**Hand-over after visit: six-axis polishing robot arm**

The customer makes finishing machines for sanitary-ware potteries and sells them through dealers. Its users sand toilets and basins by hand, in wet ceramic dust, and can't keep the people. They want a six-axis robot arm, delivered with an air sander and its air controls. Volume is 2,000 a year.

**What it must do**
- Carry 20 kg, tool included, with the centre of mass up to 80 mm ahead of the tool flange and 60 mm off its axis.
- Reach 1.65 m from the waist axis to the wrist centre, and at least 1.4 m anywhere between 400 and 1,300 mm above the floor.
- Serve fixtures standing all round it, with no dead sector.
- Turn at 150°/s or more on the first three axes and 330°/s on the last three.
- Hold its path within 1 mm at the sanding face. The sander is compliant.
- Run two shifts a day, sealed to IP54.

**What it must fit**
- Tool flange to ISO 9409-1-40-4-M6.
- The customer's drive cabinet: six 400 V servo axes, 24 V for brakes, joint angles over RS-422.
- Shop air at 6 bar.
- Bolted down within 600 × 600 mm of floor, and under 450 kg complete, for the dealers' cranes.

**Dealers**
Their fitters have hand tools and a hoist. They must be able to change any motor on site. Running into the end of an axis's travel may cost a cheap part, never a main structural one.

**Money**
Dealers will pay about $24,000, so parts and labour should stay near $14,000 without the cabinet.

**Shop**
The maker has general machining, gear cutting, sheet metal, welding, printing, moulding and painting. Regular suppliers cover casting of all kinds, forging, extrusion, pressing, heat treatment, plating, electronics and drive components.

## Design

## What 20 kg at 1.65 m asks

The payload's centre can lie √(165² + 60²) = 176 mm from the wrist centre, with the flange 85 mm out. That is 20 × 9.81 × 0.176 = 34.5 N m on roll or bend, and 20 × 9.81 × 0.06 = 12 N m on turn. With the arm stretched level, I estimate 343 N m at the elbow and 1,000 N m at the shoulder, arm weight included.

The links are 150 mm forward to the shoulder, a 700 mm lower arm, a 115 mm rise and a 795 mm forearm. Reach is 150 + 700 + √(115² + 795²) = 1,653 mm.

## Arm, stand and motor positions

| Choice | Taken | Rejected, and why |
|---|---|---|
| Form | six serial hinges | A gantry over a 1.65 m radius needs a frame about 3.3 m square; the floor space is 0.6 m |
| Height | 380 mm pedestal, shoulder at 825 mm | Straight on the floor, the shoulder is at 445 mm and reach at 1,300 mm height is 150 + √(1,503² − 855²) = 1,386 mm, under 1.4 m |
| Motors 5 and 6 | in the elbow housing | At the wrist, their 3.8 kg sits 0.8 m further out: 30 N m more, so 373 N m at an elbow rated 350 |
| Shoulder balance | none | A spring adds parts; the drive holds the 1,000 N m without one |
| Waist motor | 135 mm off the axis | On the axis, it blocks the cable way |

The peak shoulder torque of 3,000 N m puts 3,000 / 0.43 = 7.0 kN on the single front M16 foot bolt. A gusset carries that foot down to the floor plate.

## Six drives

| Axis | Motor | Ratio | Holding load, N m | Rated limit, N m | Motor × ratio before losses, N m | Motor rpm at joint speed |
|---|---|---|---|---|---|---|
| Waist | 2 kW | 101 | none | 580 | 960 | 3,030 at 180°/s |
| Shoulder | 2 kW | 145 | 1,000 | 1,170 | 1,378 | 4,350 at 180°/s |
| Elbow | 1.1 kW | 129 | 343 | 350 | 452 | 3,980 at 185°/s |
| Roll | 400 W | 50.9 | 34.5 | 60 | 66 | 3,260 at 385°/s |
| Bend | 600 W | 40 | 34.5 | 44 | 76 | 2,670 at 400°/s |
| Turn | 400 W | 40 | 12 | 20 | 52 | 3,330 at 500°/s |

The first three axes use bought cycloidal reducers rated 980, 1,225 and 400 N m, whose own main bearings carry the arm. Every motor has a brake and a resolver.

The cost aim decides the last three axes. They use spur and bevel gears instead of three more precision reducers, and no joint has an output encoder. The price is play, worked out in the check.

## A full turn, and a stop beyond it

A fixed post 34 mm wide and a 28 mm lug at 185 mm radius would block (34 + 28) / 185 rad = 19°. A dog that tips from one cheek to the other lets the waist turn ±180° and stops it about 3° later. At the drive's 1,700 N m peak the dog sees 9.2 kN and about 220 MPa. In an overrun its S355 steel should bend before the base does.

The elbow has a soft steel pin that does the same work. The shoulder lands on a rubber damper at each end.

None of these is yet shown to stop a stretched, loaded arm at full speed. Load and drive bring the dog ½ × 20 × (1.82 × 3.14)² + 276 = 603 of the 690 J it takes. The arm's own mass, which makes about 670 of the 1,000 N m at the shoulder, adds at least 200 J, so the dog must grow. Load and drive bring the pin 99 + 69 = 168 J against 120 J, so the pin and its room must grow. The dampers' sum is still to be done.

Bend turns ±110°. At ±120° its nose would stand only 1.5 mm off the bare fork, and an overrun could cost a wrist casting. So an 8 mm rubber buffer on each wall of the fork meets the nose about 2° past the travel. The payload's 20 × 0.176² = 0.62 kg m² and about 0.2 for the drives hold ½ × 0.82 × 7² = 20 J at 400°/s. Over the next 0.1 rad the drive's peak and the load's weight add (110 + 34.5) × 0.1 = 14 J. Squeezed to half, a buffer takes about 35 J, at some 25 kN. On its 27 × 48 mm that is 19 MPa. The wall behind is 14 mm thick and spans 40 mm, so it sees about 19 × 40² / (2 × 14²) = 78 MPa; A356 hardened to T6 yields at about 165 MPa. Two screws free a spent buffer.

The stop also jerks the load. The 25 kN acts 61 mm from the axis, so the load slows at (1,525 − 145) / 0.82 = 1,700 rad/s² and pulls with 20 × 0.165 × 1,700 = 5.6 kN, 0.1 m ahead of the flange's bearings. That puts about 710 MPa on the flange's 20 mm neck. An overrun at full speed and load may therefore also cost the tool flange and its bearings, which are turned and bought pieces.

## Power through a slender forearm

Two toothed belts, 18 to 60 teeth, drive a 15 mm tube and a 10 mm rod inside it. In the wrist each feeds a 25:60 spur pair and a 15:75 bevel pair, 40:1 in all. A mitre pair then turns the flange. The bend motor also bears the reaction of turn: (44 + 20) / 40 = 1.6 N m before losses, against 1.9. It therefore has a longer stack than the turn motor.

The warm aluminium forearm grows more than the steel tube. The tube slides in its rear bearing, with 0.5 mm of float.

The roll motor sits beside the axis and its last gear is hollow, which leaves the centre free. The forearm turns in two ball bearings, 102 mm between centres. They take about 200 N m / 0.102 m = 2.0 kN at the rear and 2.4 kN at the front, well inside their static ratings of about 15 and 20 kN.

## What the main pieces are made of

| Pieces | Material | Process and what it asks |
|---|---|---|
| Base | cast iron | sand cast over a core; draft, and 3 mm stock on machined faces |
| Frame, lower arm, tilt housing | ductile iron | sand cast, milled |
| Elbow and gear housings, forearm, wrist body, motor boxes | aluminium A356 | sand cast, the wrist body then hardened to T6 for its end stops; iron would weigh 2.7 times as much out on the arm |
| Spur gears | 16MnCr5 | turned, hobbed, case-hardened; bores or seats ground |
| Trunnions, cross shaft, tool flange, drive tube and rod | 42CrMo4 | turned or sawn from stock, seats ground; seal tracks hardened |
| Spacers, sleeves, cable guides, flange cap | C45 | turned |
| Gear and motor plates, pillars, nose ring, cheek covers | 6061-T6 | cut from plate or turned |
| Pedestal | S235, top plate S355 | cut and welded; top plate bored after welding |
| Elbow and rear covers | PC-ABS | injection moulded in colour |
| Lids, connector box, brackets | 5052, DC01, S235, S355 | laser cut, bent where needed |
| Dampers, cable seals; cover gaskets | NBR; NBR or foam | moulded; cut from sheet |

Sand patterns suit 2,000 sets a year, and cores make the hollow arms that solid steel dies could not release.

Hardening moves the gear flanks, and they are not ground afterwards. Each spur mesh therefore has a tenth of its module as play. Eccentric bushes set the last roll mesh, and shims set the bevel and mitre gears.

## Cables, air and wet dust

Two bundles, 16 and 23 mm, rise through a 52 mm bore in the waist. The larger one loops behind the shoulder, climbs inside the lower arm and passes the elbow in a 34 mm bore. No wire crosses the last three axes inside the arm.

Resin plugs in slit rubber seals close the cable ways. The lower arm holds only jacketed cable, hose and an earth wire, so it stays open at its window and has a drain.

Valves, regulators and filter sit on a plate on the elbow. A coiled hose runs outside to the sander.

## Assembly and service

1. Build the waist reducer into the frame, set the frame over the stop dog and bolt it from below.
2. Add the large motors and the lower arm.
3. Build wrist and forearm on the bench, slide them into the elbow housing, and hoist the unit onto the lower arm.
4. Thread the harnesses, clip them at mid-travel, close the covers, grease and calibrate.

The wrist motors leave through the rear opening on one plate with their belts. Bend loses its brake with them, so the tool comes off first; otherwise up to 20 kg could swing down on the fitter. The elbow motor leaves under its side cover. The roll motor sits partly below and beside the rear opening, so the forearm unit must first be drawn off forward. Spare motors come with their pinions fitted, since these are shrunk or bonded on.

## Check against the brief

| Target | Verdict |
|---|---|
| 20 kg at the stated centre | to be tested; on the estimates every axis holds it, but the elbow has only 2% in hand, so its 343 N m must first be worked out from the parts' weights |
| Reach 1.65 m | met, 1,653 mm |
| 1.4 m from 400 to 1,300 mm height | met, 1.58 m at the top, the worst place |
| No dead sector | met, ±180° |
| 150 and 330°/s | met, slowest 180 and 385°/s; the turn motor also makes up for roll and bend, and with all three at 330°/s runs at 4,580 of its 6,000 rpm. At their full speeds together it would need 6,210, so the controller must slow them |
| 1 mm at the sanding face | to be tested; gear play alone gives 2.1 mrad × 282 mm = 0.59 mm from roll and 0.34 mm from bend; 1 arcmin in the waist reducer, common for such units, adds 0.48 mm to roll's at full reach, 1.07 mm in all, so the roll mesh must be set closer |
| Two shifts | to be tested; near the ends of waist and elbow travel the cables bend more tightly than is usual for their type, so their loops must widen; gear and bearing life has yet to be calculated |
| IP54 | to be tested; the open lower arm relies on jacketed cable |
| ISO flange, cabinet, 6 bar air | flange met, four M6 on 40 mm; the customer must confirm that the cabinet gives up to 7 A an axis, peaks three times that, and 2.1 A for brakes, and reads the angles' data format; the sander is rated at 6 bar, so the pressure lost on the way to it needs a sum |
| 600 × 600 mm of floor | met, 500 × 500 mm; above it the top plate and the connector box overhang, 680 mm long without the plugs |
| Under 450 kg | met, 380 kg estimated |
| Motor change on site | met with the hoist; it lifts off the forearm unit for the roll motor, and holds the arm while the shoulder or elbow motor is out with its brake |
| End-of-travel damage | waist, shoulder, elbow and bend to be tested, the waist only with a larger dog and the elbow with a larger pin, since the present ones fail on paper; on the estimates an overrun at bend costs a rubber buffer, and at full load perhaps the tool flange and its bearings, with the wall behind the buffer at 78 of about 165 MPa; roll and turn have no end stops |
| About $14,000 | not costed, which must be done before release; served by spur and bevel wrist gears, no output encoders, unground flanks and sand castings |

Two more limits rest on the controller. It keeps the forearm off the waist motor. While the coiled hose is fitted, it also holds roll and turn to half a turn each way.

design.py (build123d, millimetres) builds the pieces and their assembly, and ends with product, the parts list, where each made piece names the folder of its shop programs. Its other words: bodies: what moves as one, the first standing still; joins: how the copies of a body hold; joints: a tree, each at 0 in the pose drawn; stops: copies that meet at the end of a range; couples: gears, screws, belts and cables; followers: pushed along until they touch; cables: drawn only; order: each copy with the way it comes from, and how far; show: about six seconds of the product at work; stands: false if it is held, hung or bolted down; mounted: what a wall, door or bench holds; pushed: stays until it is moved on; yearly: how many are made in a year; spec: the ratings, loads, sizes and flows of such a product; turn: leaves its place by turning; drives: what moves each axis; tools: tool points with their payload; harnesses: wires and cables with their ends, holds and runs, cut to length. Part 1 of 6:

FILE: design.py
"""Six-axis polishing robot, 20 kg and 1.65 m, on its pedestal, with valve plate and air sander."""

import math
from bisect import bisect
from collections import defaultdict, namedtuple
from functools import cache
from itertools import accumulate

from build123d import *


# Each link has its own frame: x forward, y to the robot's left, z up, with all axes at zero.
# An outline lists corners (u, v, radius): (y, z) across X, (x, z) across Y, (x, y) across Z.
# A profile lists the corners of a turned section: (diameter, z, chamfer).
# Rows are the sections of a flowing body: (along, across from, to, high from, to, fullness, widest line).

# ---------------------------------------------------------------- axes
PEDESTAL_H = 380
SHOULDER_X, SHOULDER_Z = 150, 445
LOWER_ARM_L = 700
ELBOW_RISE = 115
FOREARM_L = 795
FLANGE_X = 85
POSE = {"waist": 107, "shoulder": 7, "elbow": -1, "roll": 0, "bend": 90, "turn": 0}
TRAVEL = {"waist": (-180, 180), "shoulder": (-95, 155), "elbow": (-235, 75), "roll": (-400, 400), "bend": (-110, 110), "turn": (-400, 400)}
PAYLOAD_KG = 20

# ---------------------------------------------------------------- shop sizes
DRAFT = 1.5  # degrees, on castings
STOCK = 3  # on cast faces that are machined
LEAD = 0.5  # lead-in chamfer
SEAL_LEAD = 3.5  # a lip seal rides up a cone so long and 1 high
SLIP = 0.04  # a spigot is so much under its bore
EASY = 0.16  # and so much on a cover
TIGHT = 0.02  # a pressed shaft is so much over its bore; both are ground to IT5
SHRUNK = 0.03  # a gear that goes hot on its shaft is so much under it
DOWEL_FLOAT = 0.25  # a dowel has so much room each way along its slot
FOAM_T, FOAM_SET, GASKET_T, GASKET_SET = 2, 1.3, 1, 0.85  # gaskets, free and fitted
CORD, CORD_SET, CORD_ROOM = 2, 1.5, 2.6  # O-rings: cord, and the depth and width of its recess
LUG_T = 0.8  # an earth wire's ring lug
POST_L, POST_AF, POST_STUD = 45, 10, 10  # hexagon pillar, M6
BACKLASH, LAPPED_BACKLASH = 0.05, 0.015  # taken off each tooth: of the spur gears, in modules, and of the bevel gears
# The spur gears' flanks are not ground after hardening; each mesh has a tenth of its module as play for what the quench moves
PRINT_L = 30  # core prints
MARK_W, MARK_DEPTH = 2, 0.5  # zero marks: two of them meet across each joint when its axis stands at zero
PITCH = {3: 0.5, 4: 0.7, 5: 0.8, 6: 1, 8: 1.25, 10: 1.5, 12: 1.75, 16: 2}
CLEAR = {3: 3.4, 4: 4.5, 5: 5.5, 6: 6.6, 8: 9, 10: 11, 16: 18}
CAP_HEAD = {3: (5.5, 2.5), 4: (7, 3), 5: (8.5, 4), 6: (10, 5), 8: (13, 6), 10: (16, 8), 16: (24, 14)}  # ISO 4762: head, key
KEYWAY = {3: (1.8, 1.4, 3), 4: (2.5, 1.8, 4), 5: (3, 2.3, 5), 6: (3.5, 2.8, 6), 8: (4, 3.3, 7)}  # DIN 6885, by width: depth in shaft and hub, height of key
WAYS = {"+X": Vector(1, 0, 0), "-X": Vector(-1, 0, 0), "+Y": Vector(0, 1, 0), "-Y": Vector(0, -1, 0), "+Z": Vector(0, 0, 1), "-Z": Vector(0, 0, -1)}
DOWN = (Align.CENTER, Align.CENTER, Align.MAX)
SIDES = (1, -1)

Plug = namedtuple("Plug", "m pitch length head height key")
Gear = namedtuple("Gear", "module teeth z0 z1 shift", defaults=[0])
Bevel = namedtuple("Bevel", "module teeth mate face")
Bolts = namedtuple("Bolts", "m circle count start", defaults=[0])
Motor = namedtuple("Motor", "side flange body length cap pilot bolts shaft reach key journal longer", defaults=[0])
Reducer = namedtuple("Reducer", "carrier carrier_bolts bore body length flange flange_z0 flange_z1 case_bolts hub hub_z hub_bolts spigot")
Ring = namedtuple("Ring", "bore outside width")
Key = namedtuple("Key", "shaft width length z")
Cut = namedtuple("Cut", "kind way level spots size depth pitch", defaults=[None])


def polar(radius, angle, about=(0, 0)):
    return about[0] + radius * math.cos(math.radians(angle)), about[1] + radius * math.sin(math.radians(angle))


def spots(bolts, about=(0, 0)):
    """The places of a bolt circle."""
    return [polar(bolts.circle / 2, bolts.start + 360 * k / bolts.count, about) for k in range(bolts.count)]


def grid(us, vs):
    return [(u, v) for u in us for v in vs]


def moved(places, by):
    return [(p[0] + by[0], p[1] + by[1], *p[2:]) for p in places]


def swung(places, angle):
    """Places or an outline, turned about the origin."""
    return [(*polar(p[1], angle + 90, polar(p[0], angle)), *p[2:]) for p in places]


def oblong(u0, u1, v0, v1, radius=0):
    return [(u0, v0, radius), (u1, v0, radius), (u1, v1, radius), (u0, v1, radius)]


def both_sides(half):
    """An outline from its half at v >= 0."""
    return half + [(u, -v, r) for u, v, r in half[::-1] if v]


def tube_profile(bore, outside, z0, z1, edge=LEAD):
    return [(bore, z0, edge), (outside, z0, edge), (outside, z1, edge), (bore, z1, edge)]


def centres(a, b):
    return a.module * (a.teeth + b.teeth) / 2


def toothed(gear):
    """The two corners of a blank's profile at the tips of the teeth."""
    return [(gear.module * (gear.teeth + 2 + 2 * gear.shift), z) for z in (gear.z0, gear.z1)]


# Machined features. way: where the tool comes from; level: the face, along that axis.
CENTRE = [(0, 0)]


def faced(way, level, outline, rise=12):
    return Cut("face", way, level, CENTRE, outline, rise)


def pocket(way, level, outline, depth):
    return Cut("pocket", way, level, CENTRE, outline, depth)


def recess(way, level, d, depth, at=CENTRE):
    return Cut("recess", way, level, at, d, depth)


def spot_face(way, level, d, rise, at=CENTRE):
    return recess(way, level + rise * (1 if way[0] == "+" else -1), d, rise, at)


def seat(way, level, d, depth, at=CENTRE):
    """An H7 bore with its lead-in."""
    return Cut("seat", way, level, at, d, depth)


def far_lead(way, level, d):
    """The lead-in at the other end of a seat that is bored through."""
    return Cut("lead", way, level, CENTRE, d, 5)


def drilled(way, level, d, depth, at):
    return Cut("drill", way, level, at, d, depth)


def reamed(way, level, d, depth, at):
    return Cut("ream", way, level, at, d, depth)


def dowel_slot(way, level, d, depth, spot, toward=(0, 0)):
    """H7 wide. It points to the spigot or dowel that locates the piece, and takes up the error in their distance."""
    along = (Vector(toward) - Vector(spot)).normalized() * DOWEL_FLOAT
    return Cut("long hole", way, level, [tuple(Vector(spot) + side * along)[:2] for side in SIDES], d, depth)


def dowelled(way, level, d, depth, at):
    """For two dowels: a reamed hole and a slot."""
    return [reamed(way, level, d, depth, at[:1]), dowel_slot(way, level, d, depth, at[1], at[0])]


def tapped(way, level, m, depth, at, pitch=None):
    return Cut("tap", way, level, at, m, depth, pitch or PITCH[m])


def marked(way, level, start, end, depth=MARK_DEPTH):
    """A zero mark: a groove with round ends."""
    return Cut("mark", way, level, [start, end], MARK_W, depth)


def plugged(way, level, rise, depth, at):
    """The seat and passage of a small grease plug."""
    return [spot_face(way, level, SMALL_PLUG.head + 2, rise, at), drilled(way, level, SMALL_PLUG.m - SMALL_PLUG.pitch, depth, at),
            tapped(way, level, SMALL_PLUG.m, SMALL_PLUG.length + 2, at, SMALL_PLUG.pitch)]


# ---------------------------------------------------------------- bought drives
LARGE_MOTOR = Motor(130, 14, 228, 246, 76, 110, Bolts(8, 145, 4, 45), 24, 44, 8, 30)
ELBOW_MOTOR = Motor(80, 9, 153, 178, 66, 70, Bolts(6, 90, 4, 45), 19, 26, 6, 20, longer=35)  # a longer stack: it holds the outstretched forearm, shut in under its cover
WRIST_MOTOR = Motor(60, 8, 100, 135, 46, 50, Bolts(5, 70, 4, 45), 11, 40, 4, 15)
BEND_MOTOR = WRIST_MOTOR._replace(body=125, length=160)  # a longer stack: the mitre pair adds the torque of axis 6 to that of axis 5
PILOT_H = 3
WAIST_REDUCER = Reducer(180, Bolts(10, 150, 12, 15), 64, 210, 73, 250, 19, 41, Bolts(10, 232, 12, 15), 96, 77, Bolts(6, 84, 6), 72)
SHOULDER_REDUCER = Reducer(160, Bolts(10, 126, 12, 15), 0, 186, 81, 222, 23, 47, Bolts(8, 204, 12, 15), 42, 95, None, 0)
ELBOW_REDUCER = Reducer(130, Bolts(8, 105, 8, 22.5), 44, 155, 73, 185, 23, 43, Bolts(6, 171, 12, 15), 68, 76, Bolts(4, 59, 6), 50)
CARRIER_SUNK = 3  # a reducer's carrier is centred so deep
LARGE_PLUG, SMALL_PLUG = Plug(20, 1.5, 14, 25, 4, 10), Plug(10, 1, 8, 14, 3, 5)  # DIN 908; all gears run in grease

# ---------------------------------------------------------------- pedestal
PLATE_T = 20
FLOOR_PLATE = oblong(-295, 205, -250, 250, 10)
ANCHORS = grid((-260, -20, 170), (-220, 220))
COLUMN_X, COLUMN_L, COLUMN_W, COLUMN_WALL, COLUMN_R = -45, 250, 300, 8, 20
TOP_PLATE = both_sides([(280, 70, 20), (-75, 278, 20), (-200, 278, 20), (-345, 185, 20)])
REAR_FEET, FRONT_FOOT = [(-195, 210), (-195, -210)], [(235, 0)]
SLEEVE_D, SLEEVE_SUNK, FOOT_WASHER = 25, 4, Ring(17, 30, 3)
FOOT_PAD = Ring(25, 44, 4)  # the base stands on three of them, whatever the welding has drawn the plate to
COLUMN_H = PEDESTAL_H - 2 * PLATE_T - FOOT_PAD.width
GUIDE_SLEEVE = [(17, 0), (SLEEVE_D - SLIP, 0, LEAD), (SLEEVE_D - SLIP, 18, 1), (17, 18)]
TOP_PLATE_CUTS = [seat("+Z", PLATE_T, SLEEVE_D, SLEEVE_SUNK, REAR_FEET), tapped("+Z", PLATE_T, 16, PLATE_T, REAR_FEET + FRONT_FOOT)]
VENT_D = 40  # lets the welded column breathe
GUSSET = [(COLUMN_X + COLUMN_L / 2, 0, 0), (200, 0, 0), (222, COLUMN_H, 0), (COLUMN_X + COLUMN_L / 2, COLUMN_H, 0)]  # carries the front foot down to the floor

# ---------------------------------------------------------------- end stops of axes 1 and 3
# Each bears its drive's peak torque; in an overrun at full speed its soft steel bends, spares the castings, and is renewed.
# Waist: a lug on the frame tips an upright dog against one cheek of the base or the other, 3 degrees past the full turn. The dog stands in the
# lug's way whichever way it leans. It bends from 21 kN, and takes 690 J in 30 mm.
DOG_ANGLE, DOG_R, DOG_Z, DOG_SWING = 52, 175, 24, 14
DOG_L, DOG_NECK, DOG_W, DOG_T, PIVOT_D, PIVOT_L = 185, 84, 34, 20, 20, 70
STOP_DOG = both_sides([(DOG_L, DOG_W / 2, DOG_W / 2), (DOG_L - 24, DOG_W / 2, 16), (DOG_L - 38, 10, 12), (DOG_NECK, DOG_W / 2, 0), (44, DOG_W / 2, 0), (10, PIVOT_D, 0), (-PIVOT_D, PIVOT_D, PIVOT_D)])
DOG_CUTS = [drilled("+Z", DOG_T, PIVOT_D + 0.25, DOG_T, CENTRE)]
DOG_COLLAR_W, DOG_COLLAR_T, DOG_COLLAR_H = 48, 25, 24
DOG_BLOCK_R, DOG_BLOCK_H, DOG_BRIDGE_H = 218, 110, 56
DOG_BLOCK = swung(both_sides([(DOG_BLOCK_R, 80, 16), (126, 88, 10)]), DOG_ANGLE)
PIVOT_SCREW = [(DOG_BLOCK_R - 11, 0)]
PIVOT_CUTS = [reamed("+X", DOG_BLOCK_R, PIVOT_D, PIVOT_L + 5, [(0, DOG_Z)]), tapped("+Z", DOG_BRIDGE_H, 6, 23, PIVOT_SCREW)]  # turned by the dog's angle
WAIST_LUG, WAIST_LUG_Y, WAIST_LUG_REACH, WAIST_LUG_W = oblong(-146, -78, 161, 214, 6), -171, 204, 28
WAIST_LUG_FLANKS = [swung(oblong(DOG_R - 14, WAIST_LUG_REACH + 12, *sorted((side * WAIST_LUG_W / 2, side * 76)), 10.5), DOG_ANGLE + 180) for side in SIDES]
# Elbow: a lug cast on the housing meets a buffered pin in the lower arm, 2 degrees past the range. The pin bends from 11 kN, and takes 120 J in 4 degrees.
STOP_PIN_D, STOP_PIN_L, STOP_PIN_SEAT, STOP_PIN_FREE, STOP_PIN_ROOM = 20, 70, 35, 20, 34
STOP_PIN = [(0, 0), (STOP_PIN_D - SLIP, 0, 1), (STOP_PIN_D - SLIP, STOP_PIN_L, 1), (0, STOP_PIN_L)]
BUFFER = Ring(0.97 * STOP_PIN_D, 32, STOP_PIN_L - STOP_PIN_SEAT - STOP_PIN_FREE)  # grips its pin
ELBOW_STOP_R, ELBOW_STOP_ANGLE = 113.5, 42
ARM_PIN = polar(-ELBOW_STOP_R, ELBOW_STOP_ANGLE - sum(TRAVEL["elbow"]) / 2, (0, LOWER_ARM_L))
ELBOW_LUG_HALF = 180 - (TRAVEL["elbow"][1] - TRAVEL["elbow"][0]) / 2 - 2 - math.degrees(math.asin(BUFFER.outside / 2 / ELBOW_STOP_R))
ELBOW_LUG = swung(both_sides([(*polar(150, ELBOW_LUG_HALF), 3), (*polar(84, ELBOW_LUG_HALF), 3)]), ELBOW_STOP_ANGLE)

# ---------------------------------------------------------------- base
BASE_H, BASE_REAR, FOOT_H = 160, -320, 43
BASE_PLAN = both_sides([(166, 72, 120), (44, 166, 150), (-78, 186, 40), (-146, 256, 44), (-285, 192, 40), (-380, 192, 36)])
FOOT_PLAN = both_sides([(264, 34, 30), (70, 158, 120), (-124, 252, 60), (-232, 252, 30), (-290, 170, 20)])
BASE_ROOM = both_sides([(152, 65, 108), (38, 152, 138), (-90, 172, 30), (-136, 216, 14), (-158, 166, 14), (-304, 172, 16)])
BASE_FLOOR, BASE_CEILING, BASE_BOSS_Z = 11, 146, 136
BASE_MOUTH = oblong(-148, 148, 16, 144, 14)  # behind the connector box
BOLT_SCOOP = [(-168, 183, 24), (-168, 290, 5), (-262, 290, 5), (-240, 183, 20)]
BASE_STEPS = [(oblong(-130, -100, -196, -136, 10), BASE_H + 4), (oblong(-158, -122, -214, -150, 10), BASE_H + 2)]  # outline and height
HATCH_D, HATCH_SEAT_D, HATCH_SUNK, HATCH_T, HATCH_BOLTS = 222, 260, 7, 3, Bolts(4, 242, 12)
WAIST_SEAT_Z = 161
GUIDE_D, GUIDE_BOLTS = 60, Bolts(5, 78, 4, 45)
BOX_SCREWS = grid((-172, 172), (26, 122))
BASE_POSTS = [(-88, 31), (-88, -31)]  # harness posts under the reducer's seat
HARNESS_BAR, BAR_T, BAR_CLIPS, BAR_EARTH = oblong(-224, -77, -44, 68, 8), 6, grid((-212,), (34, -34)), (-212, 58)  # brings the clips near the mouth
BAR_Z, KEY_HOLE = BASE_BOSS_Z - POST_L - BAR_T, 16  # a key reaches each of its three screws through the base's floor
WAIST_MARK_X, WAIST_MARK_Y = 18, 138
BASE_MARK, BASE_MARK_Z = (WAIST_MARK_X, WAIST_MARK_Y + 4), 166
HARNESS_BAR_CUTS = [tapped("+Z", BAR_T, 6, BAR_T, BAR_CLIPS), tapped("+Z", BAR_T, 5, BAR_T, [BAR_EARTH])]
BASE_CUTS = [
    faced("-Z", 0, oblong(-335, 270, -258, 258)),
    recess("-Z", 0, HATCH_SEAT_D, HATCH_SUNK),
    spot_face("-Z", BASE_BOSS_Z, 184, 6),
    spot_face("-Z", BASE_BOSS_Z, 16, 6, BASE_POSTS),
    recess("-Z", BASE_BOSS_Z, GUIDE_D + 2 + 2 * CORD_ROOM, CORD_SET),
    seat("-Z", 0, SLEEVE_D, 12, REAR_FEET),
    tapped("-Z", HATCH_SUNK, HATCH_BOLTS.m, 9, spots(HATCH_BOLTS)),
    tapped("-Z", BASE_BOSS_Z, GUIDE_BOLTS.m, 12, spots(GUIDE_BOLTS)),
    tapped("-Z", BASE_BOSS_Z, 6, 11, BASE_POSTS),
    drilled("-Z", 0, CLEAR[16], FOOT_H + 6, REAR_FEET + FRONT_FOOT),
    drilled("-Z", 0, KEY_HOLE, BASE_FLOOR + 1, [*BAR_CLIPS, BAR_EARTH]),
    faced("+Z", WAIST_SEAT_Z + CARRIER_SUNK, oblong(-106, 106, -106, 106)),
    seat("+Z", WAIST_SEAT_Z + CARRIER_SUNK, WAIST_REDUCER.carrier, CARRIER_SUNK),
    seat("+Z", WAIST_SEAT_Z, GUIDE_D + 2, 30),
    spot_face("+Z", FOOT_H, 36, 8, REAR_FEET + FRONT_FOOT),
    spot_face("+Z", BASE_MARK_Z, 30, 5, [BASE_MARK]),
    marked("+Z", BASE_MARK_Z, (WAIST_MARK_X, WAIST_MARK_Y - 2), (WAIST_MARK_X, WAIST_MARK_Y + 10)),
    drilled("+Z", WAIST_SEAT_Z, CLEAR[10], 26, spots(WAIST_REDUCER.carrier_bolts)),
    faced("-X", BASE_REAR, oblong(-200, 200, -5, 165)),
    tapped("-X", BASE_REAR, 6, 12, BOX_SCREWS),
]
COVER_T = 2  # sheet covers
GUIDE_L = 135
WAIST_GUIDE = [(52, -6, 2), (92, -6, LEAD), (92, 0), (GUIDE_D + 2 - SLIP, 0), (GUIDE_D + 2 - SLIP, 22, LEAD), (GUIDE_D, 22), (GUIDE_D, GUIDE_L - SEAL_LEAD), (GUIDE_D - 2, GUIDE_L), (52, GUIDE_L, 2)]

# ---------------------------------------------------------------- turning frame
DRUM_D, DRUM_Z0, DRUM_Z1 = 274, 167, 279
WAIST_PINION, WAIST_WHEEL = Gear(2, 36, 0, 22), Gear(2, 99, 0, 16)
WAIST_MOTOR_AT, WAIST_MOTOR_Z = (-centres(WAIST_PINION, WAIST_WHEEL), 0), 280
MOTOR_PAD = [(-68, 200, 16), (-125, 196, 20), (-204, 232, 16), (-204, 300, 16), (-68, 300, 16)]
SHOULDER = (SHOULDER_X, SHOULDER_Z)
ARM_FACE_Y = -120  # the lower arm's two mounting pads
REDUCER_Y = ARM_FACE_Y - CARRIER_SUNK
MOTOR_FACE_Y = -22  # flanges of motors 2 and 3
RING_D, RING_Y, CUP_D = 252, 73, 212
NECK = [(*row, 0.4) for row in ((176, 44, 128, -46, 46, 2.4), (214, 44, 172, -80, 92, 2.6), (252, 44, 244, -78, 100, 3), (320, 43, 260, -73, 82, 4), (390, 35, 272, -70, 68, 5), (448, 32, 272, -68, 63, 5))]
NECK_POCKET = [(148, 226, 8), (220, 262, 14), (238, 338, 6), (192, 312, 20), (148, 305, 8)]
NECK_ROOM = [(64, 274, 10), (122, 274, 10), (124, 228, 8), (160, 240, 8), (200, 324, 10), (120, 322, 60), (64, 352, 8)]
LIFTING_EAR = [(110, 556, 8), (-6, 550, 30), (-10, 448, 14), (-50, 440, 12), (-50, 384, 14), (60, 372, 8)]
EAR_T, EAR_EYE, EAR_EYE_D = 30, (24, 514), 36
STOP_BLOCK = [(-16, 255, 6), (141, 255, 6), (118, 312, 6), (51, 351, 6), (-16, 342, 6)]  # meets the dampers' faces 3 degrees past the range
CABLE_ROOM, CABLE_ROOM_Y = oblong(-34, 36, DRUM_Z1, 354, 4), -78  # cored out of the stop block, over the cable seal
NECK_BOSS, NECK_BOSS_D, NECK_BOSS_Y = (69, 312), 60, 94
WAIST_PLUG_AT, WAIST_PLUG_Y = (14, 240), 139
WAIST_DRAIN_AT, WAIST_DRAIN_Y = (-52, 212), 131
MARK_PAD = oblong(WAIST_MARK_X - 21, WAIST_MARK_X + 21, 169, 193, 4)
DRUM_RIM, DRUM_RIM_D = oblong(-122, 4, 162, 186, 5), DRUM_D + 8
RING_NUB, CUP_RIBS, CUP_RIB_D, CUP_RIB_Y = moved(oblong(-16, 16, 112, 134, 6), SHOULDER), Bolts(0, CUP_D - 4, 12, 15), 16, 44
EAR_SCREWS, EAR_SCREW_Y = [(6, 438), (-14, 424)], EAR_T / 2 - 1  # they close the threads for a hose bracket
SHOULDER_PLUGS = moved(grid((0,), (-79, 79)), SHOULDER)
FRAME_PAD_Z = 278
GUARD_SCREWS = [(12, 112), (-28, 112)]
FRAME_CLIP, FRAME_CLIP_TURN = (-52, -60), -30  # leads the harness behind the stop block and under the lower arm
WAIST_JOINT_Z = WAIST_SEAT_Z + WAIST_REDUCER.flange_z1
SHOULDER_JOINT_Y = REDUCER_Y + SHOULDER_REDUCER.flange_z1
WAIST_SEAL, WAIST_SEAL_Z = Ring(60, 80, 8), 259
CABLE_SEAL_D, CABLE_SEAL_T, CABLE_SEAL_Z = 67, 8, 272  # closes the cable way into the base
FRAME_CUTS = [
    faced("-Z", DRUM_Z0, oblong(-150, 155, WAIST_LUG_Y - 3, 144)),
    recess("-Z", DRUM_Z0, WAIST_REDUCER.flange + 4, WAIST_JOINT_Z - DRUM_Z0),
    seat("-Z", WAIST_JOINT_Z, WAIST_REDUCER.body, WAIST_SEAL_Z - WAIST_JOINT_Z),
    seat("-Z", WAIST_SEAL_Z, WAIST_SEAL.outside, WAIST_SEAL.width),
    recess("-Z", WAIST_SEAL_Z, GUIDE_D + 2, 15),
    *[pocket("-Z", WAIST_LUG[0][1], flank, WAIST_LUG[2][1] - WAIST_LUG[0][1]) for flank in WAIST_LUG_FLANKS],
    tapped("-Z", WAIST_JOINT_Z, 10, 20, spots(WAIST_REDUCER.case_bolts)),
    faced("+Z", WAIST_MOTOR_Z, oblong(-212, -67, -80, 80)),
    pocket("+Z", FRAME_PAD_Z + 8, oblong(-52, 26, 87, 134, 5.5), 8),
    spot_face("+Z", FRAME_PAD_Z, 16, 8, [FRAME_CLIP]),
    seat("+Z", WAIST_MOTOR_Z, LARGE_MOTOR.pilot, 6, [WAIST_MOTOR_AT]),
    tapped("+Z", WAIST_MOTOR_Z, 8, 13, spots(LARGE_MOTOR.bolts, WAIST_MOTOR_AT)),
    tapped("+Z", FRAME_PAD_Z, 6, 11, GUARD_SCREWS + [FRAME_CLIP]),
    spot_face("-Y", SHOULDER_JOINT_Y, RING_D + 2, 6, [SHOULDER]),
    seat("-Y", SHOULDER_JOINT_Y, SHOULDER_REDUCER.body, 38, [SHOULDER]),
    seat("-Y", SHOULDER_JOINT_Y + 38, LARGE_MOTOR.pilot, 22, [SHOULDER]),
    tapped("-Y", SHOULDER_JOINT_Y, 8, 18, spots(SHOULDER_REDUCER.case_bolts, SHOULDER)),
    marked("-Y", SHOULDER_JOINT_Y, *moved([(0, RING_D / 2 - 9), (0, RING_D / 2)], SHOULDER), 2),
    spot_face("+Y", MOTOR_FACE_Y, 180, 6, [SHOULDER]),
    recess("+Y", EAR_T / 2 + 1, EAR_EYE_D, EAR_T + 2, [EAR_EYE]),
    spot_face("+Y", WAIST_PLUG_Y, 44, 6, [WAIST_PLUG_AT]),
    spot_face("+Y", EAR_SCREW_Y, 12, 3, EAR_SCREWS),
    tapped("+Y", EAR_SCREW_Y, 5, 12, EAR_SCREWS),
    tapped("+Y", MOTOR_FACE_Y, 8, 16, spots(LARGE_MOTOR.bolts, SHOULDER)),
    drilled("+Y", WAIST_PLUG_Y, 12, 40, [WAIST_PLUG_AT]),
    tapped("+Y", WAIST_PLUG_Y, LARGE_PLUG.m, 16, [WAIST_PLUG_AT], LARGE_PLUG.pitch),
    *plugged("+Y", WAIST_DRAIN_Y, 5, 36, [WAIST_DRAIN_AT]),
    marked("+Y", WAIST_MARK_Y, (WAIST_MARK_X, DRUM_Z0), (WAIST_MARK_X, DRUM_Z0 + 14), 1),
    drilled("+Y", MOTOR_FACE_Y, SMALL_PLUG.m - SMALL_PLUG.pitch, 22, SHOULDER_PLUGS),
    tapped("+Y", MOTOR_FACE_Y, SMALL_PLUG.m, 10, SHOULDER_PLUGS, SMALL_PLUG.pitch),
]
WAIST_WHEEL_BLANK = [(72, 0, LEAD), *toothed(WAIST_WHEEL), (176, 16), (168, 8), (72, 8, LEAD)]
WAIST_PINION_BLANK = [(24 - SHRUNK, 0, LEAD), *toothed(WAIST_PINION), (24 - SHRUNK, 22, LEAD)]

# connection box on each large motor
MOTOR_BOX_W, MOTOR_BOX_H, MOTOR_BOX_FLOOR, LID_T = 134, 54, 6, 3
MOTOR_BOX_Z = LARGE_MOTOR.body + GASKET_SET  # it stands on a gasket
MOTOR_BOX_ROOM = [(60, -35, 5), (60, 35, 5), (40, 40, 8), (35, 61, 5), (-35, 61, 5), (-40, 40, 8), (-61, 35, 5), (-61, -35, 5), (-40, -40, 8), (-35, -61, 5), (35, -61, 5), (40, -40, 8)]
MOTOR_BOX_SCREWS, LID_SCREWS = grid((-22, 22), (-48, 48)), grid((-49, 49), (-49, 49))
GLAND_X, GLANDS, GLAND_M = 68, [(14, 26), (-14, 26)], 16
MOTOR_BOX_THREADS = [tapped("+Z", LARGE_MOTOR.body, 5, 12, MOTOR_BOX_SCREWS)]
MOTOR_BOX_CUTS = [
    faced("-Z", 0, oblong(-70, 74, -70, 70)),
    recess("-Z", 0, LARGE_MOTOR.cap + 1, MOTOR_BOX_FLOOR + 2),
    drilled("-Z", 0, CLEAR[5], MOTOR_BOX_FLOOR + 2, MOTOR_BOX_SCREWS),
    faced("+Z", MOTOR_BOX_H, oblong(-70, 74, -70, 70)),
    spot_face("+Z", MOTOR_BOX_FLOOR - 1, 12, 3, MOTOR_BOX_SCREWS),
    tapped("+Z", MOTOR_BOX_H, 4, 10, LID_SCREWS),
    faced("+X", GLAND_X, oblong(-36, 36, -4, 58)),
    tapped("+X", GLAND_X, GLAND_M, 12, GLANDS, 1.5),
]

# ---------------------------------------------------------------- lower arm
ARM_PARTING, ARM_WALL, ARM_BACK_Y = -166, 8, -230
LOWER_ARM = [(z, -w, w, y, -126, (6, 4), ARM_PARTING) for z, w, y in (
    (-130, 130, -226), (8, 130, -226), (135, 98, -222), (260, 92, -216), (450, 83, -212), (570, 80, -216), (692, 102, -226), (802, 102, -226))]
ARM_ENDS = {"start": 130, "end": 102}
ARM_HUBS = [(0, 0), (0, LOWER_ARM_L)]
ARM_FLANGE_Y, ARM_MOUTH_D, ARM_COVER_D, ARM_COVER_BOLTS = -141, 152, 184, Bolts(5, 169, 4, 45)
ARM_WINDOW = oblong(-26, 26, 398, 472, 12)
ARM_EARTH, ARM_EARTH_Y = (0, 435), -188  # reached through the window
HAND_HOLE, HAND_HOLE_D, HAND_HOLE_Y, HAND_COVER_D, HAND_COVER_BOLTS = (0, 260), 72, -222, 100, Bolts(5, 87, 4, 45)  # in the arm's back
ARM_CLIP, ARM_CLIP_Y = (15, HAND_HOLE[1]), -144  # faces the hand hole, low in the arm, so that more of the harness shares the elbow's twist
ARM_LUG, LUG_Y = oblong(-19, 19, 126, 180, 6), -92
ARM_STOP_PAD, ARM_MARK_TAB = [(-77, 562, 10), (77, 562, 10), (90, 640, 10), (-90, 640, 10)], oblong(-10, 10, 770, 811, 4)
ARM_DRAIN = (0, -108)
DAMPER, DAMPER_T = [(20, 129, 3), (82, 117, 3), (82, 187, 3), (20, 175, 3)], 28
DAMPER_Z, DAMPER_SLEEVE, SMALL_WASHER = 152, Ring(6.4, 10, 8), Ring(6.4, 12, 1.6)
DAMPER_SCREWS = [(36, DAMPER_Z), (60, DAMPER_Z)]
ELBOW_SLEEVE_D, ELBOW_SLEEVE_BOLTS = 40, Bolts(4, 56, 4, 45)
LOWER_ARM_CUTS = [
    faced("+Y", ARM_FACE_Y, oblong(-96, 96, -96, 96)),
    faced("+Y", ARM_FACE_Y, oblong(-92, 92, ARM_STOP_PAD[0][1] - 4, ARM_MARK_TAB[2][1] + 4)),
    *[pocket("+Y", LUG_Y + 1, oblong(*sorted((s * 19.5, s * 100)), 100, 204, 11), LUG_Y + 1 - ARM_FACE_Y) for s in SIDES],
    seat("+Y", ARM_FACE_Y, SHOULDER_REDUCER.carrier, CARRIER_SUNK, ARM_HUBS[:1]),
    seat("+Y", ARM_FACE_Y, ELBOW_REDUCER.carrier, CARRIER_SUNK, ARM_HUBS[1:]),
    seat("+Y", REDUCER_Y, ELBOW_SLEEVE_D + 2, 24, ARM_HUBS[1:]),
    recess("+Y", ARM_FACE_Y, STOP_PIN_ROOM, STOP_PIN_FREE, [ARM_PIN]),
    seat("+Y", ARM_FACE_Y - STOP_PIN_FREE, STOP_PIN_D, STOP_PIN_SEAT, [ARM_PIN]),
    marked("+Y", ARM_FACE_Y, (0, ARM_MARK_TAB[2][1] - 3), (0, ARM_MARK_TAB[2][1]), 4),
    spot_face("+Y", ARM_EARTH_Y, 30, 6, [ARM_EARTH]),
    drilled("+Y", REDUCER_Y, CLEAR[10], 23, spots(SHOULDER_REDUCER.carrier_bolts)),
    drilled("+Y", REDUCER_Y, CLEAR[8], 23, spots(ELBOW_REDUCER.carrier_bolts, ARM_HUBS[1])),
    tapped("+Y", ARM_FACE_Y, 6, 16, [(s * x, z) for x, z in DAMPER_SCREWS for s in SIDES]),
    tapped("+Y", ARM_EARTH_Y, 5, 9, [ARM_EARTH]),
    *[faced("-Y", ARM_BACK_Y, oblong(-98, 98, z - 98, z + 98)) for _, z in ARM_HUBS],
    spot_face("-Y", ARM_FLANGE_Y, ARM_MOUTH_D - 6, 6, ARM_HUBS),
    recess("-Y", ARM_FLANGE_Y, ELBOW_SLEEVE_D + 2 + 2 * CORD_ROOM, CORD_SET, ARM_HUBS[1:]),
    recess("-Y", ARM_BACK_Y, 8, 24, [ARM_DRAIN]),
    spot_face("-Y", HAND_HOLE_Y, HAND_COVER_D + 10, 6, [HAND_HOLE]),
    spot_face("-Y", ARM_CLIP_Y, 54, 6, [HAND_HOLE]),
    tapped("-Y", ARM_CLIP_Y, 6, 11.5, [ARM_CLIP]),
    tapped("-Y", HAND_HOLE_Y, HAND_COVER_BOLTS.m, 10, spots(HAND_COVER_BOLTS, HAND_HOLE)),
    tapped("-Y", ARM_BACK_Y, ARM_COVER_BOLTS.m, 10, [p for hub in ARM_HUBS for p in spots(ARM_COVER_BOLTS, hub)]),
    tapped("-Y", ARM_FLANGE_Y, ELBOW_SLEEVE_BOLTS.m, 9, spots(ELBOW_SLEEVE_BOLTS, ARM_HUBS[1])),
]
ELBOW_SLEEVE_L = 119
ELBOW_SLEEVE = [(34, -5, 2), (68, -5, LEAD), (68, 0), (ELBOW_SLEEVE_D + 2 - SLIP, 0), (ELBOW_SLEEVE_D + 2 - SLIP, 16, LEAD), (ELBOW_SLEEVE_D, 16),
                (ELBOW_SLEEVE_D, ELBOW_SLEEVE_L - SEAL_LEAD), (ELBOW_SLEEVE_D - 2, ELBOW_SLEEVE_L), (34, ELBOW_SLEEVE_L, 1)]
GROMMET_HOLE = 76

# ---------------------------------------------------------------- elbow housing
ELBOW_FRONT, ELBOW_REAR, ELBOW_TOP, ELBOW_HALF, ELBOW_WALL = 106, -132, 234, 117, 7
ELBOW_SIDE_Y = 119  # seat of the motor cover
ELBOW_BOX = oblong(-180, 160, 24, ELBOW_TOP, 44)
ELBOW_BELLY = [(-140, 86, 12), (-130, -76, 44), (0, -112, 120), (112, -112, 50), (112, 86, 12)]
ELBOW_MOUTH = [(-115.5, 58, 10), (-114.5, -58, 18), (0, -88, 80), (86, -88, 34), (86, 58, 10)]
ELBOW_PINION, ELBOW_WHEEL = Gear(1.25, 32, 0, 16), Gear(1.25, 70, 0, 12)
ELBOW_MOTOR_ANGLE = 190
ELBOW_MOTOR_AT = polar(centres(ELBOW_PINION, ELBOW_WHEEL), ELBOW_MOTOR_ANGLE)
ELBOW_JOINT_Y = REDUCER_Y + ELBOW_REDUCER.flange_z1
ELBOW_SEAL, ELBOW_SEAL_Y = Ring(40, 52, 7), -32
RELIEF_D, RELIEF_Y = 267, ARM_FACE_Y + BUFFER.width + 3  # the lower arm's buffer sweeps it
ROLL_AXIS = (0, ELBOW_RISE)
FRONT_OUTLINE = [(117, 231, 42), (-117, 231, 42), (-117, 76, 40), (-30, -36, 40), (74, -36, 40), (117, 10, 40)]
FRONT_MOUTH = [(98, 213, 24), (-98, 213, 24), (-98, 116, 8), (-52, 60, 8), (40, 58, 6), (44, 32, 4), (110, 32, 8), (110, 100, 4), (98, 104, 4)]
FRONT_SCREWS = [(40, 222), (-40, 222), (107, 176), (-107, 176), (107, 120), (-107, 104), (-46, 12), (-14, -24), (64, -24), (102, 14)]
FRONT_DOWELS, PLATE_SCREWS = [(86, -6), (-107, 140)], [(-78, 104), (30, 202), (-30, 202)]
REAR_COVER, REAR_MOUTH = oblong(-106, 106, 50, 222, 34), oblong(-90, 90, 62, 209, 10)  # motors 5 and 6 pass it on their plate, with their belts
REAR_SCREWS = grid((-98, 98), (100, 176)) + [(0, 215), (0, 57)]
ELBOW_COVER = [(-127, 80, 8), (-124, -71, 40), (0, -106, 114), (104, -106, 44), (104, 80, 8)]
ELBOW_COVER_FOOT = [(-117, 62, 8), (-111, -61, 24), (2, -92, 80), (90, -92, 26), (90, 62, 8)]
ELBOW_COVER_CROWN, ELBOW_COVER_Y = [(-98, 54, 10), (-90, -52, 24), (-10, -78, 70), (32, -84, 14), (56, 54, 10)], 180
ELBOW_COVER_SCREWS = [(-120, 71), (-14, 71), (94, 71), (97, -52), (20, -99), (-119.5, -30)]
SHELL_WALL, LAND_D = 3, 7.5  # a land round each screw stops a cover on its foam
VALVE_PAD_Z, VALVE_SCREWS = 236, grid((-90, 70), (-45, 45))
ELBOW_POSTS, ELBOW_PLUGS = grid((68,), (-11, 11)), [(22, -38), (-29, 38)]
OUTLETS, OUTLET_Y, OUTLET_ROOM = [(-98, 148), (-98, 180)], 116, 26  # air and valve cable leave the arm here
ELBOW_CUTS = [
    marked("-Y", RELIEF_Y, (0, 106), (0, 122), 1.5),
    spot_face("-Y", ELBOW_JOINT_Y, ELBOW_REDUCER.flange + 5, 40),
    seat("-Y", ELBOW_JOINT_Y, ELBOW_REDUCER.body, 31),
    spot_face("-Y", ELBOW_SEAL_Y, 106, 18),
    seat("-Y", ELBOW_SEAL_Y, ELBOW_SEAL.outside, ELBOW_SEAL.width),
    recess("-Y", ELBOW_SEAL_Y, ELBOW_SLEEVE_D + 3, 16),
    tapped("-Y", ELBOW_JOINT_Y, 6, 17, spots(ELBOW_REDUCER.case_bolts)),
    faced("+Y", ELBOW_SIDE_Y, oblong(-142, 114, -114, 88)),
    pocket("+Y", MOTOR_FACE_Y + 5, moved(oblong(-46, 46, -46, 46, 26), ELBOW_MOTOR_AT), 5),
    spot_face("+Y", MOTOR_FACE_Y, 16, 5, ELBOW_POSTS + ELBOW_PLUGS),
    tapped("+Y", MOTOR_FACE_Y, SMALL_PLUG.m, 10, ELBOW_PLUGS, SMALL_PLUG.pitch),
    seat("+Y", MOTOR_FACE_Y, ELBOW_MOTOR.pilot, 5, [ELBOW_MOTOR_AT]),
    tapped("+Y", MOTOR_FACE_Y, 6, 13, spots(ELBOW_MOTOR.bolts, ELBOW_MOTOR_AT) + ELBOW_POSTS),
    tapped("+Y", ELBOW_SIDE_Y, 4, 10, ELBOW_COVER_SCREWS),
    spot_face("+Y", OUTLET_Y, OUTLET_ROOM - 2, 2, OUTLETS),
    tapped("+Y", OUTLET_Y, GLAND_M, 8, OUTLETS, 1.5),
    faced("+X", ELBOW_FRONT, oblong(-122, 124, -114, 238)),
    tapped("+X", ELBOW_FRONT, 6, 15, FRONT_SCREWS),
    *dowelled("+X", ELBOW_FRONT, 6, 10, FRONT_DOWELS),
    faced("-X", ELBOW_REAR, oblong(-122, 124, -80, 238)),
    tapped("-X", ELBOW_REAR, 4, 10, REAR_SCREWS),
    faced("+Z", VALVE_PAD_Z, oblong(-106, 86, -62, 62)),
    tapped("+Z", VALVE_PAD_Z, 6, 13, VALVE_SCREWS),
]
ELBOW_WHEEL_BLANK = [(50, 0, LEAD), *toothed(ELBOW_WHEEL), (74, 12), (70, 6), (50, 6, LEAD)]
ELBOW_PINION_BLANK = [(19 - SHRUNK, 0, LEAD), *toothed(ELBOW_PINION), (19 - SHRUNK, 16, LEAD)]

# ---------------------------------------------------------------- roll gears and their housing; z of a profile is x of the upper arm
BEARINGS = {"6000": Ring(10, 26, 8), "6001": Ring(12, 28, 8), "6902": Ring(15, 28, 7), "7004": Ring(20, 42, 12), "7202": Ring(15, 35, 11),
            "61811": Ring(55, 72, 9), "61816": Ring(80, 100, 10), "61916": Ring(80, 110, 16)}
GEAR_PLATE_X, GEAR_FLANGE_X, COLLAR_X, NOSE_X = 118, 140, 274, 298
ROLL_PINION, ROLL_FIRST_WHEEL = Gear(1, 15, 119, 131, 0.3), Gear(1, 105, 120, 130, -0.3)
ROLL_SHAFT_PINION, ROLL_WHEEL = Gear(1.25, 15, 132, 154, 0.3), Gear(1.25, 109, 135, 152, -0.3)
ROLL_SHAFT_ANGLE, ROLL_MOTOR_ANGLE = -73, 24
ROLL_SHAFT_AT = polar(centres(ROLL_SHAFT_PINION, ROLL_WHEEL), ROLL_SHAFT_ANGLE, ROLL_AXIS)
ROLL_MOTOR_AT = polar(centres(ROLL_PINION, ROLL_FIRST_WHEEL), ROLL_MOTOR_ANGLE, ROLL_SHAFT_AT)
GEAR_HOUSING = [(134, -96, 96, 2, 211, (2.3, 2.2), 115), (170, -86, 86, 12, 200, (2.1, 2.2), 115), (205, -78, 78, 34, 193, 2, 115), (240, -76, 76, 39, 191, 2, 115), (COLLAR_X + STOCK, -74, 74, 41, 189, 2, 115)]
JOURNAL_X = 156  # the forearm's rear end
NOSE_BOLTS, ROLL_SEAL = Bolts(5, 129, 6), Ring(90, 110, 12)
FRONT_SCREW_X = 133
ROLL_SHOULDERS = (JOURNAL_X + BEARINGS["61816"].width, COLLAR_X - 19)  # the outer rings bear on them
# Pinion shaft and roll wheel are rolled together on a gear tester, which gives their centre distance at the tightest tooth. While the case is open,
# both bushes are turned by their notch to the same place on their scales, 0.05 of centre distance from dot to dot, and bonded
ECCENTRIC, ECCENTRICITY, NOTCH = Ring(26, 34, 8), 0.2, ((0, 13), (0, 18), 1.5)
ECCENTRIC_AT = polar(-ECCENTRICITY, ROLL_MOTOR_ANGLE, ROLL_SHAFT_AT)
ECCENTRIC_BLANK = tube_profile(ECCENTRIC.bore, ECCENTRIC.outside - SLIP, 0, ECCENTRIC.width)
ECCENTRIC_CUTS = [seat("+Z", ECCENTRIC.width, BEARINGS["6001"].outside, ECCENTRIC.width + 0.5, [(ECCENTRICITY, 0)]), marked("+Z", ECCENTRIC.width, *NOTCH), marked("-Z", 0, *NOTCH)]
SCALE_DOT, ECCENTRIC_SCALE = (3, 0.5), [polar(21, ROLL_MOTOR_ANGLE + angle, ECCENTRIC_AT) for angle in range(45, 136, 15)]
ROLL_FILL_Y, ROLL_FILL, ROLL_DRAIN_X, ROLL_DRAIN = -88, (150, ELBOW_RISE), 143, (22, -7)
GEAR_HOUSING_CUTS = [
    faced("-X", GEAR_PLATE_X, oblong(-120, 120, -40, 234)),
    recess("-X", GEAR_PLATE_X, 144, 37, [ROLL_AXIS]),
    seat("-X", JOURNAL_X - 1, BEARINGS["61816"].outside, ROLL_SHOULDERS[0] - JOURNAL_X + 1, [ROLL_AXIS]),
    recess("-X", ROLL_SHOULDERS[0], 94, 8, [ROLL_AXIS]),
    recess("-X", GEAR_PLATE_X, 112, 15, [ROLL_SHAFT_AT]),
    recess("-X", GEAR_PLATE_X, 24, 15, [ROLL_MOTOR_AT]),
    recess("-X", GEAR_PLATE_X, ECCENTRIC.outside + 4, 37, [ROLL_SHAFT_AT]),
    seat("-X", JOURNAL_X - 1, ECCENTRIC.outside, ECCENTRIC.width + 1, [ECCENTRIC_AT]),
    recess("-X", JOURNAL_X + 8, 22, 1.5, [ROLL_SHAFT_AT]),
    drilled("-X", JOURNAL_X - 1, *SCALE_DOT, ECCENTRIC_SCALE),
    drilled("-X", GEAR_PLATE_X, CLEAR[6], 24, FRONT_SCREWS),
    *dowelled("-X", GEAR_PLATE_X, 6, 10, FRONT_DOWELS),
    tapped("-X", GEAR_PLATE_X, 5, 11, PLATE_SCREWS),
    faced("+X", COLLAR_X, oblong(-78, 78, 37, 193)),
    seat("+X", COLLAR_X, BEARINGS["61916"].outside, COLLAR_X - ROLL_SHOULDERS[1], [ROLL_AXIS]),
    recess("+X", ROLL_SHOULDERS[1], 102, 11, [ROLL_AXIS]),
    *plugged("+X", ROLL_DRAIN_X, 5, 11, [ROLL_DRAIN]),
    *plugged("-Y", ROLL_FILL_Y, 8, 18, [ROLL_FILL]),
    spot_face("+X", FRONT_SCREW_X, 11.5, 26, FRONT_SCREWS),
    tapped("+X", COLLAR_X, NOSE_BOLTS.m, 12, spots(NOSE_BOLTS, ROLL_AXIS)),
]
TUBE_SEAL, TUBE_SEAL_X, PLATE_SEAL = Ring(15, 26, 7), 154, Ring(15, 26, 5)  # they keep the grease from the forearm and from the belts
TUBE_BEARINGS, TUBE_SHIM = (ELBOW_FRONT - 1, 634), Ring(15, 21, 0.5)  # pulley and pinion hold the tube between them
TUBE_FLOAT = 0.5  # the pulley is clamped with this gap: the warm forearm grows more than the tube, which slides in its rear bearing
TUBE_STEADY_X = 590  # a second bearing behind the pinion holds the tube straight against the tooth force
PILLARS, PILLAR_D, PILLAR_L = [(75, 130), (-75, 130), (0, 196)], 28, 45  # bedded in heat paste, they lead the heat of motors 5 and 6 into the castings
MOTOR_PILLAR = [(0, 0), (PILLAR_D, 0, LEAD), (PILLAR_D, PILLAR_L, LEAD), (0, PILLAR_L)]
MOTOR_PILLAR_CUTS = [tapped("-Z", 0, 6, POST_STUD + 2, CENTRE), tapped("+Z", PILLAR_L, 6, 16, CENTRE), drilled("+X", PILLAR_D / 2, 5, PILLAR_D, [(0, 20)])]  # a tommy bar tightens it
GEAR_PLATE_CUTS = [
    seat("+X", GEAR_PLATE_X, *ECCENTRIC[1:], [ECCENTRIC_AT]),
    recess("+X", GEAR_PLATE_X - 8, 22, 1, [ROLL_SHAFT_AT]),
    drilled("+X", GEAR_PLATE_X, *SCALE_DOT, ECCENTRIC_SCALE),
    recess("+X", GEAR_PLATE_X, 24, 12, [ROLL_AXIS]),
    seat("+X", GEAR_PLATE_X, *PLATE_SEAL[1:], [ROLL_AXIS]),
    seat("-X", ELBOW_FRONT, BEARINGS["6902"].outside, TUBE_BEARINGS[0] + BEARINGS["6902"].width - ELBOW_FRONT, [ROLL_AXIS]),
    seat("+X", GEAR_PLATE_X, WRIST_MOTOR.pilot, 12, [ROLL_MOTOR_AT]),
    drilled("+X", GEAR_PLATE_X, CLEAR[6], 12, FRONT_SCREWS),
    drilled("+X", GEAR_PLATE_X, CLEAR[5], 12, PLATE_SCREWS),
    reamed("+X", GEAR_PLATE_X, 6, 12, FRONT_DOWELS),
    tapped("+X", GEAR_PLATE_X, 5, 12, spots(WRIST_MOTOR.bolts, ROLL_MOTOR_AT)),
    tapped("+X", GEAR_PLATE_X, 6, 12, PILLARS),
]

NOSE_RING = [(102, 271), (110 - EASY, 271, LEAD), (110 - EASY, COLLAR_X), (147, COLLAR_X, LEAD), (147, 286), (118, NOSE_X), (110, NOSE_X, LEAD), (110, 286), (102, 286)]
NOSE_SCREW_X = 284
NOSE_RING_CUTS = [spot_face("+Z", NOSE_SCREW_X, 9.5, 15, spots(NOSE_BOLTS)), drilled("+Z", NOSE_SCREW_X, CLEAR[5], 10, spots(NOSE_BOLTS)), marked("+Z", NOSE_X, (0, 58), (0, 66), 2)]
# Spacer and wear sleeve are picked by length: the one sets the preload, the other lets the roll wheel clamp the inner rings
BEARING_SPACER = tube_profile(80.3, 86, *ROLL_SHOULDERS)
WEAR_SEAT, WEAR_X = 82, ROLL_SHOULDERS[1] + BEARINGS["61916"].width
ROLL_BOLTS, ROLL_WEB_X = Bolts(6, 64, 8, 22.5), 143
ROLL_WHEEL_BLANK = [(23, ROLL_WEB_X), (108, ROLL_WEB_X), (116, 135), *toothed(ROLL_WHEEL), (86, 152), (86, JOURNAL_X), (48 - SLIP, JOURNAL_X), (48 - SLIP, 161, LEAD), (TUBE_SEAL.outside, 161, LEAD), (TUBE_SEAL.outside, TUBE_SEAL_X), (23, TUBE_SEAL_X)]
ROLL_SHAFT = [(0, 110), (12, 110, LEAD), (12, 118), (14 + TIGHT, 118, 0.3), (14 + TIGHT, 132), *toothed(ROLL_SHAFT_PINION), (15, 154), (15, 156), (12, 156), (12, 164, LEAD), (0, 164)]
ROLL_KEY = Key(14, 5, 12, 125)
ROLL_FIRST_BLANK = [(14, 120, LEAD), *toothed(ROLL_FIRST_WHEEL), (26, 130), (26, 132), (14, 132, LEAD)]
ROLL_PINION_BLANK = [(0, 98), (10 - SLIP / 2, 98, LEAD), (10 - SLIP / 2, 119), *toothed(ROLL_PINION), (0, 131)]  # its shank is bonded and pinned in the motor's shaft
SPRING_PIN_D, SPRING_PIN_L, SPRING_PIN_WALL, SPRING_PIN_CHAMFER, SPRING_PIN_SLOT = 2.5, 16, 0.5, 0.5, 0.3  # ISO 8752
CROSS_PIN_X = 114.5
ROLL_PINION_CUTS = [drilled("+X", 5.1, SPRING_PIN_D, 10.2, [(0, CROSS_PIN_X)])]

# ---------------------------------------------------------------- belts of axes 5 and 6: HTD 5M
BELT_PITCH, BELT_W, BELT_TEETH, BELT_BACK, BELT_LAND = 5, 9, 75, 1.2, 0.57
SMALL_PULLEY, LARGE_PULLEY, PULLEY_HUB, PULLEY_W = 18, 60, 8, 14
PULLEY_HUBS, SET_SCREW_Z, SET_SCREW_L = {SMALL_PULLEY: 24, LARGE_PULLEY: 38}, (PULLEY_W + PULLEY_HUB) / 2, 6
CLAMP_SCREW, CLAMP_SEAT, CLAMP_SLIT = (12, 10.5), 6, 1.5  # of the large pulleys' hubs
CLAMP_THREAD = tapped("+Y", -CLAMP_SLIT / 2, 5, 16, [CLAMP_SCREW])
PULLEY_FACE = 1.5 - PULLEY_W / 2
PULLEY_SEAT = [seat("-Z", PULLEY_FACE, *BEARINGS["6902"][1:]), recess("-Z", PULLEY_FACE, 23, 9)]  # the rod's pulley runs on the tube's end, which bears its belt's pull
BELT_CENTRES, BELT_ANGLES = 83.2, (131, 49)
BEND_BELT_X, TURN_BELT_X = 89, 74
BEND_MOTOR_AT, TURN_MOTOR_AT = (polar(BELT_CENTRES, angle, ROLL_AXIS) for angle in BELT_ANGLES)
MOTOR_PLATE_T, NUT_PLATE_T, BELT_SLIDE = 6, 5, 3
NUT_PLATE_CUTS = [tapped("+Z", NUT_PLATE_T, 5, NUT_PLATE_T, spots(WRIST_MOTOR.bolts))]
MOTOR_PLATE_X = ELBOW_FRONT - PILLAR_L - MOTOR_PLATE_T
MOTOR_PLATE = [(89, 211, 10), (-89, 211, 10), (-89, 116, 12), (-62, 116, 8), (-40, 140, 10), (40, 140, 10), (62, 116, 8), (89, 116, 12)]

# ---------------------------------------------------------------- forearm
WRIST_REAR = -106  # from the wrist centre
FOREARM_END = FOREARM_L + WRIST_REAR
FOREARM = [(x, -w, w, -h, h, n, 0) for x, w, h, n in (
    (297, 58, 58, 2), (312, 49, 49, 2), (335, 46, 46, 2), (410, 45, 45, 2), (490, 48, 47, 2), (570, 63, 54, 2.3), (645, 81, 61, 2.9), (FOREARM_END + 5, 82, 64, 3))]
FOREARM_WALL, FLARE_X = 6, 300
CARRIER_X, CARRIER_D, CARRIER_BOLTS = 636, 60, Bolts(4, 74, 4, 45)
WRIST_SCREWS, WRIST_SCREW_X, WRIST_DOWELS = grid((-52, 52), (-47, 47)), 672, [(0, 55), (0, -55)]
FOREARM_JOURNAL = [(48, 164), (48, JOURNAL_X, LEAD), (80, JOURNAL_X, 1), (80, WEAR_X + 1), (WEAR_SEAT + 0.05, WEAR_X + 1, LEAD), (WEAR_SEAT + 0.05, FLARE_X), (144, FLARE_X)]  # as turned
WEAR_SLEEVE = [(WEAR_SEAT, WEAR_X, 0.3), (ROLL_SEAL.bore - 2, WEAR_X), (ROLL_SEAL.bore, WEAR_X + SEAL_LEAD), (ROLL_SEAL.bore, FLARE_X, LEAD), (WEAR_SEAT, FLARE_X, LEAD)]  # the roll seal's track
FOREARM_CUTS = [
    faced("+X", FOREARM_END, oblong(-85, 85, -67, 67)),
    spot_face("+X", CARRIER_X, 88, 6),
    seat("+X", CARRIER_X, CARRIER_D, 14),
    tapped("+X", CARRIER_X, CARRIER_BOLTS.m, 12, spots(CARRIER_BOLTS)),
    drilled("+X", FOREARM_END, CLEAR[6], 20, WRIST_SCREWS),
    *dowelled("+X", FOREARM_END, 6, 9, WRIST_DOWELS),
    tapped("-X", JOURNAL_X, ROLL_BOLTS.m, 14, spots(ROLL_BOLTS)),
    marked("+Z", 57, (FLARE_X - 1, 0), (FLARE_X + 6, 0), 3),
    *[pocket(way, s * 66, oblong(570, WRIST_SCREW_X, *sorted((y * 40, y * 90)), 5.5), 25) for way, s in (("+Z", 1), ("-Z", -1)) for y in SIDES],
]
TUBE_CARRIER = [(23, TUBE_STEADY_X + BEARINGS["6902"].width), (28, TUBE_STEADY_X + BEARINGS["6902"].width), (28, TUBE_STEADY_X, LEAD), (38, TUBE_STEADY_X, LEAD), (38, 626, 2),
                (CARRIER_D - SLIP / 2, 626, LEAD), (CARRIER_D - SLIP / 2, CARRIER_X), (84, CARRIER_X), (84, 641, LEAD), (28, 641, LEAD), (28, TUBE_BEARINGS[1]), (23, TUBE_BEARINGS[1])]

# ---------------------------------------------------------------- wrist; z of a profile runs out from the wrist centre
CHEEK_D, CHEEK_Y, FORK_Y, DRUM_ROOM_Y, POCKET_D, POCKET_Y = 151, 66, 33, 38, 120, 52
GUTTER = Ring(84, POCKET_D - 7, 5)  # cored under each ring gear's teeth
WRIST_BODY = [(WRIST_REAR - 5, -64, 64, -82, 82, 3, 0), (-75, -67, 67, -78, 78, 3.2, 0), (-40, -72, 72, -65, 65, 4, 0), (-8, -74, 74, -58, 58, 5, 0)]
NOSE_CLEAR, DRUM_CLEAR = 32.5, 36  # the fork's room round the tilt housing
FORK_ANGLE = 120  # the fork's two walls lie along the nose at this bend; the buffers on them meet it 2 degrees past the range
FORK_WALLS = [Rot(turn, 0, 0) * Rot(0, FORK_ANGLE, 0) * Pos(0, 0, -NOSE_CLEAR) for turn in (0, 180)]  # z looks out of the wall, x runs along it from the axis
BEND_BUFFER, BEND_BUFFER_T = oblong(48, 75, -24, 24, 4), 8
BEND_BUFFER_EAR, BEND_BUFFER_EAR_T, BEND_BUFFER_SCREWS = oblong(48, 91, -24, 24, 4), 3, grid((84,), (-14, 14))  # the screws sit beyond the nose's reach
BEND_BUFFER_THREADS = tapped("+Z", 0, 5, 9, BEND_BUFFER_SCREWS)
WRIST_ROOM = both_sides([(-54, 0, 20), (-79, 44, 6), (-91, 44, 6)])  # cored between the side shafts; it leaves 14 behind the buffers
CHEEK_BOLTS = Bolts(4, 133, 6, 30)
SIDE_Y = 42.5  # the two side shafts
CENTRE_PINION, SIDE_WHEEL = Gear(1, 25, 0, 11), Gear(1, 60, 8, 18)
BEVEL_PINION, RING_GEAR, MITRE_GEAR = Bevel(1.5, 15, 75, 12), Bevel(1.5, 75, 15, 12), Bevel(2.5, 20, 20, 12)
SIDE_AT = [(SIDE_Y, 0), (-SIDE_Y, 0)]
RETAINER, RETAINER_T, RETAINER_SCREWS = oblong(-64, 64, -24, 24, 14), 3, grid((-21, 21), (-17, 17))
TILT_SEAL, FLANGE_SEAL, TILT_BEARING_Y = Ring(50, 62, 5), Ring(26, 42, 7), POCKET_Y - BEARINGS["61811"].width
SIDE_BEARINGS, SIDE_END = (64, 95), 144.5  # back to back on each bevel pinion's shaft
WRIST_PLUG_X, WRIST_PLUGS = 71, grid((-55, 55), (0,))  # the wrist is filled at the tilt housing, and its old grease leaves here
